**Product brief: 16 mm round cuvette adapter for a bench photometer**

**Who needs it and why**
- Laboratory staff who measure liquids in 16 mm round glass vials. The photometer's bare cell well is too large for them.
- The adapter stays in the well for the blank and all samples. It then comes out so the well can take other cells.

**What it must fit**
- Well: 22 mm round and 30 mm deep, crossed by a slot 43.5 x 12.5 mm along the light beam. It has no catch or spring.
- Recess round the rim: 44 x 35 mm, corner radius 11 mm.
- Beam: 5 mm wide and 8 mm high, its axis 17.6 mm below the rim.
- Hall sensor behind the slot's front wall, 12.8 mm right of centre and 9.1 mm below the rim. It must recognise the adapter.
- Alignment mark at the slot's left end.
- Lid: closes 27 mm above the rim, with a vial in place.

**Targets**
- Takes flat-bottomed vials of 15.8 to 16.2 mm diameter, 50 mm tall.
- The same vial, put back, stands within 0.2 mm of its old place across the beam.
- A vial goes in and out with one hand, at 2 N or less, and leaves the adapter seated.
- The adapter goes in and out by hand, without tools, at 20 N or less.
- Survives a hard 50 N pinch where it is held, a 100 N push down on a vial, and a 1 m fall.
- Works at 10 to 40 °C. Spills must not collect under the vial. Cleaned with water, mild detergent or 70% ethanol.

**Volume, cost and making**
- 5,000 a year.
- A middle-priced accessory; cost matters, but repeatable readings come first.
- The maker is a plastics moulder. The budget allows one mould, whose side actions are pin-driven and move only a few millimetres.

# The design

**1. What the brief comes down to**

The adapter has two holding jobs. It must press a vial of uncertain diameter against a fixed place, and it must grip the well harder than the vial grips it. Both must leave a 5 x 8 mm beam clear. Heights below are from the adapter's foot, which puts the rim at 28.6 mm and the beam axis at 11 mm.

**2. A sprung seat, not a close bore**

A plain bore must pass a 16.2 mm vial, so it would be about 16.3 mm. A 15.8 mm vial then has 0.5 mm of play, against the 0.2 mm allowed. I therefore press the vial sideways onto two fixed lands. The bore is 16.7 mm at the floor and 17.2 mm at the mouth, and doesn't locate the vial.

A separate steel leaf could do the pressing, but it is another piece to fit by hand. A finger moulded into the adapter costs no assembly.

**3. Three contacts clear of the beam**

The finger stands at 55 degrees from the beam. A symmetrical vee opposite it would need lands at 190 and 280 degrees, and the first is in the light. I move that one to 150 degrees. The contacts are then 95, 130 and 135 degrees apart. A vial nudged off a land slides back at any friction below tan 22.5° = 0.41.

The lands' crests are plumb from the floor to 24 mm. A draft of 0.5 degrees would lean them by 21.5 x 0.0087 = 0.19 mm, and the vial with them. They are 1 mm wide at the floor and narrow upward. The finger's crest, 10 mm above the floor, presses between their ends, so the vial can't rock.

**4. Sizing the finger**

- The finger hangs from the flange. Its crest is 15.3 mm below the root, and a 16.0 mm vial pushes it out by 0.75 mm.
- With a mean section of 1.9 x 1.5 mm and a modulus of 2,300 MPa, its rate is 2,300 x 1.9 x 1.5³ / (4 x 15.3³) = 1.0 N/mm. The force is about 0.8 N.
- It thins from 1.9 mm at the flange to 0.95 mm at the crest. At the root, 0.8 x 15.3 / (2.17 x 1.86² / 6) = 10 MPa; halfway down the stress is about the same. That is 0.4% strain, and 0.6% with a 16.2 mm vial. How much force is left after hours of bending must be worked out from the grade's creep data at 40 °C.
- Between vials of 15.8 and 16.2 mm the crest's travel runs from 0.43 to 1.07 mm, so the force runs from about 0.4 to 1.1 N.
- The shank above the crest stands back, so only the crest bears on a seated vial.

The lands carry 0.92 and 1.30 times the finger's force. At a friction of 0.3, a 16.0 mm vial drags 0.3 x 3.2 x 0.8 = 0.8 N, and a 16.2 mm vial 1.1 N.

**5. Holding the adapter in a well without a catch**

Weight alone won't do: about 11 g is 0.1 N, and the vial pulls harder than that. Two pads, front and back, therefore rub in the 22 mm round. They measure 22.07 mm across their crests. Ramps at 25 degrees lead them in, and they touch only over about the last 6.5 mm of the stroke. Above the crests they fall away, because the stiff flange there would not give.

I estimate 10 N on each pad, so 2 x 0.3 x 10 = 6 N of drag, and about 8 N with the user's pinch added. This has to be tested.

Two wings in the slot keep the body from turning by more than about 1.5 degrees, and their chamfered toes lead in. The flange lands on the rim and ends the stroke.

**6. Light and spills**

The wings are hollow and open below, with an 8.4 mm notch in each end. Where the tunnel meets the bore, the narrower window is 6 mm wide at the beam axis and 5.7 mm at the beam's top edge.

The floor is 2.5 mm thick and tied to the wall in three places. Drains at the front and back let spills out.

**7. Grip and flange**

A full collar would hide the vial. Two tabs leave both ends open, so fingers reach the 21 mm of glass above the flange. The tabs are 20.9 mm high, hollow outward for the fingertips, with four ribs each. They thin from 3.4 to 2.1 mm.

The flange is 43.7 x 34.5 x 2.5 mm, which leaves 0.15 mm at each end of the recess. A raised triangle points to the instrument's mark.

**8. Recognition**

A bought magnet, 4 mm across and 1.5 mm thick, faces the Hall sensor. The plain wing wall is about 1.5 mm thick there and its seat is 1.65 mm deep, so the wall is thickened inward to leave 1 mm behind it. A blind pocket beside the magnet shares this thicker stretch, and a second pocket has a matching one in the other wing.

**9. One black PC-ABS moulding**

Splitting the body would make coring easier but needs a second mould. One moulding is possible if every feature draws. PC-ABS gives the finger its spring and the tabs some toughness; black absorbs stray light.

- The mould parts at the flange's lower edge. A pin from above forms the bore and the finger's face. The core from below forms the wings' hollows and the finger's back.
- Window jambs lean 3 degrees, so that pin and core shut off without scraping.
- The floor stops at a radius of 6.3 mm under the finger, whose crest is at 7.25 mm. The core can therefore pass the floor and reach the finger.
- The slits beside the finger are 1.15 mm wide at the top, which leaves about 1 mm of steel.
- Two slides form the grip ribs, pads, pockets and magnet seat. All of these draw straight outward, so 5 mm of travel is enough.
- The pads are first cut small in the mould, then brought up to size by removing steel.

**10. Assembly**

1. Trim the gate; check slits and tunnel for flash.
2. Lay the moulding on its back and put epoxy in the magnet seat. The seat widens from 4.15 to 4.4 mm, which leads the magnet in and takes spare glue.
3. Check the magnet's polarity and push it to the seat's floor, which leaves its face 0.15 mm below the wall.
4. After curing, check with a vial gauge, a master well and a field sensor.

**11. Check against the brief**

- **Fit in well and recess:** met at nominal sizes; the body is 28.6 mm deep, the wings leave 0.1 mm at each end of the slot near the rim, and the flange clears the recess by at least 0.15 mm. The tolerances of moulding and well must still be set against these gaps.
- **Beam:** met; at least 5.7 mm clear for its 5 mm, over its full height, and about 5.3 mm when the body is turned by all its play in the slot.
- **Lid:** met; the vial stands 23.9 mm above the rim and the tabs 23.4 mm, below the lid's 27 mm.
- **Vials of 15.8 to 16.2 mm:** met when new, with about 0.4 to 1.1 N from the finger. Not yet shown after hours on a 16.2 mm vial: the finger's set must stay well below the 0.43 mm of travel that a 15.8 mm vial gives it.
- **Repeat within 0.2 mm:** to be tested. A vial 0.2 mm larger or smaller sits 0.14 mm across the beam, so blank and sample need the same or matched vials.
- **Vial force of 2 N:** met by calculation, at about 1.3 N on the ramp with the largest vial.
- **Adapter stays seated; 20 N by hand:** to be tested. This is a stiff fit. Over a pad tolerance of 22.02 to 22.16 mm, I expect drag of 1.7 to 14 N, before the pinch adds its share.
- **50 N pinch:** to be tested. I estimate 50 MPa at the tab roots, but the sharp corners under the flange may pass the yield of about 55 MPa. They need a radius, which the model lacks.
- **100 N on the vial:** to be tested; about 39 MPa estimated in the floor's ties.
- **1 m fall:** not met by calculation. The thin wing walls are the weak place and stand only about 10 N of squeeze at their feet. Landing there, the adapter brings 0.011 x 9.81 x 1 = 0.11 J, which at 10 N would take 11 mm of give, more than the whole width of the tunnel, so the walls must be made stronger and drop-tested before release; the model still has the thin walls.
- **Sensor:** to be tested with the instrument. Nothing in the well blocks a reversed adapter; the triangle guides the user, and the sensor then finds no magnet.
- **Temperature and cleaning:** to be tested with a vial left in place. Ketones craze PC-ABS, and it can't be autoclaved.
- **Spills:** to be tested. The openings are at the floor's edge and the floor is flat, so a film may stay under the vial. Low ribs under the vial, not in the model yet, should be added to break the film. What drains runs into the instrument's well; the buyer has still to say whether it may.
- **5,000 a year from one mould:** met, with one cavity; even at a minute a shot, 5,000 take 83 hours.
- **Cost:** not costed; the mould with its two slides, the moulding and the magnet's fitting must be priced first.

design.py (build123d, millimetres) builds the pieces and their assembly, and ends with product, the parts list, where each made piece names the folder of its shop programs. Its other words: bodies: what moves as one, the first standing still; joins: how the copies of a body hold; joints: a tree, each at 0 in the pose drawn; holds_by: the pair that keeps a setting, or hand, or load; stops: copies that meet at the end of a range; followers: pushed along until they touch; order: each copy with the way it comes from, and how far; show: about six seconds of the product at work; comes_out: pulls right out; part_of: the larger machine; limbs: a latch, tab or flap that bends as part of its piece; yearly: how many are made in a year; spec: the ratings, loads, sizes and flows of such a product; tolerances: datums, sizes and fits that matter, by piece.

FILE: design.py
"""Adapter that holds a 16 mm round cuvette in the cell well of a spectrophotometer.

One moulding, whose spring finger hangs from the flange, and a magnet by which the instrument knows it.
"""
import math

from build123d import *


DRAFT, SHUT_OFF = 0.5, 3  # on the walls, and along the edges where the mould's halves meet in the bore
SLOPE, LEAN = (math.tan(math.radians(a)) for a in (DRAFT, SHUT_OFF))

# Body, at its foot: two wings for the well's slot, a tube for its 22 mm round
BODY_L, BODY_W, BODY_H = 42.8, 10.8, 28.6
TUBE_R, CORNER_R, TOE = 10, 0.4, 0.5
KEY_L, KEY_DEPTH = 1, 0.5  # rebate down the front corner at the arrow's end
FLAT_R, FLAT_W = 9.25, 5.6
FLAT_ANGLES, BLEND_R = (125, 235, 307), 2
BEADS, BEAD_R = ((8.1, -5.7), (-14, 5.2)), 0.6  # guide beads, front and back

# Two pads that rub in the instrument's round cell well; the tube's back wall springs behind its pad
WELL_D, PAD_GRIP, PAD_RELIEF = 22, 0.07, 1.2  # on the diameter: tight at the crests, clear under the stiff flange
PAD_W, PAD_Z, PAD_R = 2.3, 21.9, 0.5
PAD_RAMP, PAD_BLEND, PAD_CREST = 25, 2, 1

# Light path, along X
TUNNEL_W, NOTCH_H = 8.4, 16
END_WALL = 1.1
WINDOWS = (((-4, 0), 135, 225), ((-1.1, 5.1), -45, 102))  # apex and bearings of the jambs: 6 wide at the beam
REBATE = 0.2  # the wall on each side of the finger stands back from the bore

# Seat of the 16 mm round cuvette
VIAL_D, VIAL_H, VIAL_WALL, VIAL_HEEL = 16, 50, 1.2, 1.5  # the user's vial
BORE_D, LEAD_IN = 16.7, 0.5  # at the floor, for vials of 15.8 to 16.2; draft widens the mouth
FLOOR_R, FLOOR_T = 6.3, 2.5
DRAIN_W, DRAIN_H, DRAIN_R = 2.8, 2, 7.5
DRAIN_D = 2
# Two lands and the finger stand 95, 130 and 135 degrees apart, clear of the beam, and reseat the vial up to a friction of 0.41
LAND_ANGLES = (150, 280)
LAND_W, LAND_Z = 1, 24  # narrow crests without draft, which would lean the vial

# Spring finger
FINGER_ANGLE = 55
SLOT_R, SLOT_W, SLIT_W = 7, 5.7, 1.15
FINGER_W, FINGER_DRAFT = 2.2, 1
ROOT_Z, BEND_Z, CREST_Z, TIP_Z = 27.8, 25.5, 12.5, 12
KNEE_R, KNEE_Z = 7.9, 17  # the shank stands back, so that only the crest bears on the seated vial
ROOT_T, BEND_T, KNEE_T, TIP_T = 1.9, 1.75, 1.15, 0.95  # tapered for even strain
PRELOAD = 0.75  # how far the vial pushes the crest aside: 0.8 N at 0.44% strain
CHANNEL_W, CHANNEL_R = 2.7, 9.2

# Magnet and two blind pockets in the front wall
POCKET_W, POCKET_H, POCKET_DEPTH = 4.5, 5.3, 1.7
POCKET_XS, POCKET_Z = (-17.6, 18.4), 21.5
MAGNET_D, MAGNET_X, MAGNET_Z, MAGNET_SUNK = 4, 12.8, 19.5, 0.15
MAGNET_T, GLUE_GAP, SEAT_DRAFT = 1.5, 0.15, 5  # set in epoxy; the seat's taper leads in and takes the spare glue
BACKING_X, BACKING_Y, BACKING_Z = 9.8, -2.8, 16.5  # thicker wall behind them

# Flange and grip tabs
FLANGE_L, FLANGE_W, FLANGE_T, FLANGE_R = 43.7, 34.5, 2.5, 11.4
RIM_DRAFT, RIM_R = 2, 0.5
ARROW_X, ARROW_R, ARROW_H = -18.1, 2.5, 0.3
TAB_Y, TAB_R, TAB_ARC, TAB_H = 14.4, 11.7, 66, 20.9  # the hollow face, at its root
TAB_ROOT_T = 3.4
TAB_TIP_T, TAB_LEAN, TAB_DRAFT = 2.1, 0.3, 1.5
TAB_CORNER_R, TAB_EDGE_R, TAB_ROOT_R = 4, 1, 0.8
GRIPS, GRIP_Z, GRIP_PITCH, GRIP_R, GRIP_ARC = 4, 42.2, 2.5, 0.5, 45

TOP = BODY_H + FLANGE_T
MOUTH_R = BORE_D / 2 + (TOP - FLOOR_T) * SLOPE
ROOT_R = MOUTH_R - FLANGE_T * SLOPE
BEND_R = ROOT_R - (BODY_H - BEND_Z) * LEAN
CREST_R = VIAL_D / 2 - PRELOAD
MAGNET_Y = -BODY_W / 2 - MAGNET_Z * SLOPE + MAGNET_SUNK + MAGNET_T
UP = (Align.CENTER, Align.CENTER, Align.MIN)
OUTWARD = (Align.MIN, Align.CENTER)
FINGER_SIDE = Plane.XZ.rotated((0, 0, FINGER_ANGLE))
FINGER_FRONT = Plane.YZ.rotated((0, 0, FINGER_ANGLE))

# The finger from crest to root: radius of its face toward the vial, height, thickness
FINGER = ((CREST_R, CREST_Z, TIP_T), (KNEE_R, KNEE_Z, KNEE_T), (BEND_R, BEND_Z, BEND_T), (ROOT_R, BODY_H, ROOT_T))


def upright(part):
    return [f for f in part.faces() if abs(f.normal_at().Z) < 0.01]


def shell():
    """Outside of the tube and wings, which widens toward the flange."""
    with BuildPart() as body:
        with BuildSketch() as plan:
            Circle(TUBE_R)
            for angle in FLAT_ANGLES:
                with PolarLocations(FLAT_R, 1, angle):
                    Rectangle(2, FLAT_W, align=OUTWARD, mode=Mode.SUBTRACT)
            with PolarLocations(FLAT_R, 1, FLAT_ANGLES[1]):  # this flat runs on into the wing
                Rectangle(2, FLAT_W, align=(Align.MIN, Align.MAX), mode=Mode.SUBTRACT)
            Rectangle(BODY_L, BODY_W)
            with Locations((-BODY_L / 2, -BODY_W / 2)):
                Rectangle(2 * KEY_L, 2 * KEY_DEPTH, mode=Mode.SUBTRACT)
            ends = plan.vertices().group_by(Axis.X)
            fillet(ends[0] + ends[-1], CORNER_R)
            fillet(plan.vertices().sort_by_distance((-FLAT_R, -BODY_W / 2))[0], BLEND_R)
        extrude(amount=BODY_H)
        draft(upright(body), Plane.XY, -DRAFT)
        with Locations(*BEADS):
            Cone(BEAD_R, BEAD_R + BODY_H * SLOPE, BODY_H, align=UP)
        with BuildSketch(Plane.XZ), GridLocations(BODY_L + 2 * TOE, 0, 2, 1):  # lead-in at each toe
            RegularPolygon(2 * TOE, 4)
        extrude(amount=BODY_W, both=True, mode=Mode.SUBTRACT)
    return body.part


def tab():
    """The front grip tab, hollow toward the fingertip, with its ribs."""
    with BuildPart() as blade:
        with BuildSketch(Plane.XZ.rotated((0, 0, 90 - TAB_ARC / 2))):
            Polygon((TAB_R, TOP), (TAB_R + TAB_ROOT_T, TOP),
                    (TAB_R + TAB_LEAN + TAB_TIP_T, TOP + TAB_H), (TAB_R + TAB_LEAN, TOP + TAB_H), align=None)
        revolve(revolution_arc=TAB_ARC)
        draft(upright(blade), Plane.XY.offset(TOP), TAB_DRAFT)
        fillet(blade.edges().group_by(Axis.Z)[-1].filter_by(GeomType.LINE), TAB_CORNER_R)
        flanks = blade.faces().filter_by(GeomType.CONE)
        fillet([e for e in flanks.edges() if e.center().Z > TOP + 1], TAB_EDGE_R)
        for z in (GRIP_Z + k * GRIP_PITCH for k in range(GRIPS)):
            r = TAB_R + TAB_LEAN * (z - TOP) / TAB_H + 0.1
            with BuildSketch(Plane.XZ.rotated((0, 0, 90 - GRIP_ARC / 2))), Locations((r, z)):
                Circle(GRIP_R)
            revolve(revolution_arc=GRIP_ARC)
            with Locations((0, 0, z)), PolarLocations(r, 2, 90 - GRIP_ARC / 2, GRIP_ARC, endpoint=True):
                Sphere(GRIP_R)
    return Pos(0, -TAB_Y - TAB_R) * blade.part


def pad():
    """The back pad: a ramp that leads into the well, a short crest that rubs in it, and a relief toward the flange."""
    crest, relief, root = (WELL_D + PAD_GRIP) / 2, (WELL_D - PAD_RELIEF) / 2, TUBE_R - 0.5
    toe = PAD_Z - (crest - root) / math.tan(math.radians(PAD_RAMP))
    with BuildPart() as block:
        with BuildSketch(Plane.XZ) as side:
            Polygon((root, toe), (crest, PAD_Z), (crest, PAD_Z + PAD_CREST), (relief, BODY_H), (root, BODY_H), align=None)
            fillet(side.vertices().sort_by_distance((crest, PAD_Z))[0], PAD_BLEND)
        revolve(revolution_arc=180)
        Box(PAD_W, 2 * WELL_D, TOP, align=UP, mode=Mode.INTERSECT)
        flanks = block.faces().filter_by(Plane.YZ)
        fillet([e for e in flanks.edges() if e.center().Y > root and e.center().Z < BODY_H - 1], PAD_R)
    return block.part


def land(angle):
    """A rib in the bore, with a plumb crest, sloping shoulders and a long ramp at the mouth."""
    crest, back, top = VIAL_D / 2, MOUTH_R + 0.1, TOP - LEAD_IN
    with BuildPart() as rib:
        with BuildSketch(Plane.XY.offset(FLOOR_T)), Locations((crest - LAND_W / 2 + 2, 0)):
            RegularPolygon(2, 4)
        extrude(amount=top - FLOOR_T, taper=DRAFT)
        with BuildSketch(Plane.XZ):
            Polygon((crest, FLOOR_T), (back, FLOOR_T), (back, top), (crest, LAND_Z), align=None)
        extrude(amount=2, both=True, mode=Mode.INTERSECT)
    return Rot(0, 0, angle) * rib.part


def waist():
    """The round room inside the finger's face."""
    with BuildPart() as room:
        with BuildSketch(Plane.XZ):
            Polygon((0, 0), (CREST_R - CREST_Z * LEAN, 0), *[(r, z) for r, z, _ in FINGER], (0, BODY_H), align=None)
        revolve()
    return Rot(0, 0, -90) * room.part


def windows():
    """The two sectors in which the tube is open: one for the beam, one for the beam and the finger."""
    with BuildPart() as sectors:
        for apex, *bearings in WINDOWS:
            with BuildSketch(), Locations(apex):
                Polygon((0, 0), *[Vector(100, 0).rotate(Axis.Z, a) for a in bearings], align=None)
            extrude(amount=BODY_H, taper=SHUT_OFF)
        Cone(FLOOR_R, FLOOR_R + BODY_H * LEAN, BODY_H, align=UP, mode=Mode.SUBTRACT)
    return sectors.part


def finger():
    """The leaf that hangs from the flange and leans into the bore, thinner toward its tip."""
    back = [(CREST_R + TIP_T - 0.1, TIP_Z)] + [(r + thickness, z) for r, z, thickness in FINGER]
    with BuildPart() as leaf:
        with BuildSketch(FINGER_SIDE):
            Polygon((0, TIP_Z), *back, (0, BODY_H), align=None)
        extrude(amount=FINGER_W / 2, both=True)
        draft(leaf.faces().filter_by(FINGER_SIDE), Plane.XY.offset(BODY_H), -FINGER_DRAFT)
        add(waist(), mode=Mode.SUBTRACT)
    return leaf.part


def slot():
    """The opening round the finger, which ends in two round-topped slits."""
    half = FINGER_W / 2 + SLIT_W
    with BuildPart() as opening:
        with BuildSketch(FINGER_FRONT.offset(SLOT_R)) as outline:
            Polygon((-SLOT_W / 2, 0), (SLOT_W / 2, 0), (half, BODY_H), (-half, BODY_H), align=None)
            with Locations((0, BODY_H)):
                Rectangle(FINGER_W, 2 * (BODY_H - ROOT_Z), mode=Mode.SUBTRACT)
            fillet(outline.vertices().group_by(Axis.Y)[-1], 0.45 * SLIT_W)
        extrude(amount=TUBE_R + 1 - SLOT_R)
    return opening.part


def make_adapter():
    with BuildPart() as adapter:
        # Flange, with a tab on each side and the arrow that is matched with the instrument's mark
        with BuildSketch(Plane.XY.offset(BODY_H)):
            RectangleRounded(FLANGE_L, FLANGE_W, FLANGE_R)
        extrude(amount=FLANGE_T, taper=RIM_DRAFT)
        fillet(adapter.edges().group_by(Axis.Z)[-1], RIM_R)
        with PolarLocations(0, 2):
            add(tab())
        deck = adapter.faces().filter_by(Plane.XY).filter_by_position(Axis.Z, TOP - 0.1, TOP + 0.1)[0]
        fillet(deck.inner_wires().edges(), TAB_ROOT_R)
        with BuildSketch(Plane.XY.offset(TOP)), Locations((ARROW_X, 0)):
            RegularPolygon(ARROW_R, 3, rotation=180)
        extrude(amount=ARROW_H, taper=10)

        # Body, with a pad on each side
        add(shell())
        with PolarLocations(0, 2):
            add(pad())

        # Bore for the 16 mm vial, with its lead-in
        with Locations((0, 0, FLOOR_T)):
            Cone(BORE_D / 2, MOUTH_R, TOP - FLOOR_T, align=UP, mode=Mode.SUBTRACT)
        fillet(adapter.edges(Select.LAST).group_by(Axis.Z)[-1], LEAD_IN)

        # Two lands, onto which the finger presses the vial
        for angle in LAND_ANGLES:
            add(land(angle))

        # Light tunnel through both wings, open below, with its windows into the bore and the notch in each end
        with BuildPart(mode=Mode.SUBTRACT):
            with BuildSketch():
                Rectangle(BODY_L - 2 * END_WALL, TUNNEL_W)
            extrude(amount=BODY_H, taper=DRAFT)
            Cone(ROOT_R + REBATE + BODY_H * SLOPE, ROOT_R + REBATE, BODY_H, align=UP)
            add(windows(), mode=Mode.INTERSECT)
        with BuildSketch(*[Plane.YZ.offset(x) for x in (-BODY_L / 2, BODY_L / 2)]) as notch:
            Trapezoid(TUNNEL_W, NOTCH_H, 90 - DRAFT, align=(Align.CENTER, Align.MIN))
            fillet(notch.vertices().group_by(Axis.Y)[-1], CORNER_R)
        extrude(amount=2 * END_WALL, both=True, mode=Mode.SUBTRACT)

        # A drain notch in each side of the foot; the front one has a hole through the floor
        with BuildSketch(), PolarLocations(DRAIN_R, 2, 90):
            Rectangle(TUBE_R / 2, DRAIN_W, align=OUTWARD)
        extrude(amount=DRAIN_H, taper=8, mode=Mode.SUBTRACT)
        with BuildSketch(), Locations((0, -DRAIN_R)):
            Circle(DRAIN_D / 2)
        extrude(amount=FLOOR_T, taper=DRAFT, mode=Mode.SUBTRACT)

        # Spring finger in its slot, and the channel in the mouth that leads onto it
        add(slot(), mode=Mode.SUBTRACT)
        add(finger())
        with BuildSketch(FINGER_SIDE):
            Polygon((SLOT_R, BODY_H), (ROOT_R - 0.15, BODY_H), (CHANNEL_R, TOP), (SLOT_R, TOP), align=None)
        extrude(amount=CHANNEL_W / 2, both=True, mode=Mode.SUBTRACT)

        # Two blind rectangular pockets and the magnet's seat, in a thicker stretch of wall
        with BuildSketch(Plane.XY.offset(BODY_H)):
            with Locations((BACKING_X, BACKING_Y)):
                Rectangle((BODY_L - END_WALL) / 2 - BACKING_X, 2, align=(Align.MIN, Align.MAX))
            mirror(about=Plane.YZ)
        extrude(amount=BODY_H - BACKING_Z, dir=(0, 0, -1), taper=DRAFT)
        with BuildSketch(Plane.XZ.offset(BODY_W / 2 + POCKET_Z * SLOPE - POCKET_DEPTH)):
            with Locations(*[(x, POCKET_Z) for x in POCKET_XS]):
                Rectangle(POCKET_W, POCKET_H)
        extrude(amount=POCKET_DEPTH + 0.5, taper=-1, mode=Mode.SUBTRACT)
        with BuildSketch(Plane.XZ.offset(-MAGNET_Y)), Locations((MAGNET_X, MAGNET_Z)):
            Circle((MAGNET_D + GLUE_GAP) / 2)
        extrude(amount=MAGNET_T + 0.5, taper=-SEAT_DRAFT, mode=Mode.SUBTRACT)
    return adapter.part


def make_magnet():
    with BuildPart() as magnet:
        Cylinder(MAGNET_D / 2, MAGNET_T, align=UP)
        chamfer(magnet.edges().filter_by(GeomType.CIRCLE), 0.15)
    return magnet.part


def make_vial():
    with BuildPart() as vial:
        Cylinder(VIAL_D / 2, VIAL_H, align=UP)
        fillet(vial.edges().sort_by(Axis.Z)[0], VIAL_HEEL)
        offset(amount=-VIAL_WALL, openings=vial.faces().sort_by(Axis.Z)[-1])
    return vial.part


if __name__ == "__main__":
    adapter, magnet, vial = make_adapter(), make_magnet(), make_vial()
    assembly = Compound(children=[
        Location((0, 0, 0)) * adapter,  # Adapter-1
        Location((MAGNET_X, MAGNET_Y, MAGNET_Z), (90, 0, 0)) * magnet,  # Magnet-1
        Location((0, 0, FLOOR_T)) * vial,  # Vial-1
    ])

# The finger's room and pivot, the vial's stroke, and the places where a hand takes hold
COS, SIN = math.cos(math.radians(FINGER_ANGLE)), math.sin(math.radians(FINGER_ANGLE))
TIP_HALF, BEND_HALF = (FINGER_W / 2 - (BODY_H - z) * math.tan(math.radians(FINGER_DRAFT)) for z in (CREST_Z, BEND_Z))
INNER, OUTER = CREST_R - 0.08, BEND_R + BEND_T + 0.02
FINGER_BOX = [[INNER * COS - TIP_HALF * SIN, INNER * SIN - TIP_HALF * COS, TIP_Z - 0.2],
              [OUTER * COS + BEND_HALF * SIN, OUTER * SIN + BEND_HALF * COS, BEND_Z]]
PIVOT = [(BEND_R + BEND_T / 2) * COS, (BEND_R + BEND_T / 2) * SIN, BEND_Z]
STROKE = 32  # lifts the vial clear of the mouth
ON_RAMP, ON_CREST = (z - FLOOR_T - VIAL_HEEL for z in (KNEE_Z, CREST_Z))  # lift at which its heel meets the ramp, and the crest
TAB_GRIP = [0, -TAB_Y, GRIP_Z + 1.5 * GRIP_PITCH]
VIAL_GRIP = [0, 0, FLOOR_T + VIAL_H - 4]

# The pads rub in the well over the last of the adapter's stroke: 10 N on each, 13 N with the tabs pinched, at a friction of 0.3
ON_PADS = BODY_H - PAD_Z
WELL_FRICTION = "friction of the two pads in the instrument's well"

product = {
    "name": "16 mm round cuvette adapter",
    "yearly": 5000,
    "part_of": "spectrophotometer",
    "pieces": {
        "Adapter": {"folder": "adapter", "material": "PC-ABS", "finish": "black plastic"},
        "Magnet": {"bought": f"MAGNET {MAGNET_D}x{MAGNET_T}", "finish": "nickel"},
        # The user's labware, drawn in its seat; it is not sold with the adapter
        "Vial": {"bought": f"flat-bottom glass vial {VIAL_D} x {VIAL_H}", "finish": "clear", "material": "glass", "grams": 7},
    },
    "bodies": {"frame": ["Adapter-1", "Magnet-1"], "vial": ["Vial-1"]},
    "joins": [["Magnet-1", "Adapter-1", "glue"]],
    # The vial can also be turned by hand in its seat
    "joints": [{"name": "vial", "type": "slide", "on": "frame", "moves": "vial", "at": [0, 0, FLOOR_T], "axis": [0, 0, 1],
                "range": [0, STROKE], "comes_out": True, "holds_by": ["Adapter-1", "Vial-1"]}],
    "stops": [{"joint": "vial", "at": 0, "between": ["Vial-1", "Adapter-1"]}],
    "limbs": [{"name": "finger", "of": "Adapter-1", "box": FINGER_BOX, "at": PIVOT, "axis": [SIN, -COS, 0], "range": [0, 5.5]}],
    "followers": [{"joint": "finger", "between": ["finger", "Vial-1"], "toward": -1}],
    "order": [{"put": ["Adapter-1"]},
              {"put": ["Magnet-1"], "from": [0, -1, 0], "travel": 15},
              {"put": ["Vial-1"], "from": [0, 0, 1], "travel": STROKE}],  # by the user, not the maker
    "show": [{"move": {"vial": STROKE}, "seconds": 2.5}, {"move": {"vial": ON_RAMP}, "seconds": 1},
             {"move": {"vial": 0}, "seconds": 2.5}],
    "tolerances": {"Adapter": {
        "datums": [[15, 10, BODY_H], [0, -(WELL_D + PAD_GRIP) / 2, PAD_Z + 0.7], [BODY_L / 2 + 20 * SLOPE, 0, 20]],
        "features": [{"at": [0, (WELL_D + PAD_GRIP) / 2, PAD_Z + 0.7], "size": [-0.05, 0.09]},
                     *[{"at": [VIAL_D / 2 * math.cos(math.radians(a)), VIAL_D / 2 * math.sin(math.radians(a)), CREST_Z], "place": 0.07}
                       for a in LAND_ANGLES]]}},
    "spec": {
        "size": [FLANGE_L, FLANGE_W, TOP + TAB_H], "grams": 18,  # 11 of the adapter and magnet, 7 of the empty vial
        "mates": [["Adapter-1", "16 mm round cuvette"]],  # a sprung seat of the maker's own, not a rack hole
        "wetted": ["Vial-1", "Adapter-1"], "meets": ["water", "ethanol"], "range_c": [10, 40], "drop_mm": 1000,
        # A hard pinch on a tab, and a hard push on the vial
        "loads": [{"on": "Adapter-1", "newtons": 50, "way": [0, 1, 0], "at": TAB_GRIP},
                  {"on": "Adapter-1", "newtons": 100, "way": [0, 0, -1], "at": [0, 0, FLOOR_T]}],
        # While vials go in and out, the well holds the adapter
        "acts": [
            {"act": "seat adapter in well", "mate": "photometer cell well", "from": BODY_H, "to": 0,
             "grip": "Adapter-1", "at": TAB_GRIP, "by": [WELL_FRICTION],
             "curve": [[BODY_H, -0.1], [ON_PADS, -0.1], [ON_PADS - 0.3, 9], [ON_PADS - 1, 7.8], [0, 7.8]], "source": "worked"},
            {"act": "push vial in", "joint": "vial", "from": STROKE, "to": 0,
             "grip": "Vial-1", "at": VIAL_GRIP, "hold": "Adapter-1", "by": [["Adapter-1", "Vial-1"], "finger"],
             "curve": [[STROKE, -0.1], [ON_RAMP, -0.1], [ON_CREST + 0.5, 0.9], [ON_CREST - 1, 0.7], [0, 0.7]], "source": "worked"},
            {"act": "tube from hole", "joint": "vial", "from": 0, "to": STROKE,
             "grip": "Vial-1", "at": VIAL_GRIP, "hold": "Adapter-1", "by": [["Adapter-1", "Vial-1"], "finger"],
             "curve": [[0, 0.85], [ON_CREST, 0.85], [ON_RAMP, 0.1], [STROKE, 0.1]], "source": "worked"},
            {"act": "pull adapter from well", "mate": "photometer cell well", "from": 0, "to": BODY_H,
             "grip": "Adapter-1", "at": TAB_GRIP, "by": [WELL_FRICTION],
             "curve": [[0, 8], [ON_PADS - 0.5, 8], [ON_PADS, 0.1], [BODY_H, 0.1]], "source": "worked"},
        ],
    },
}
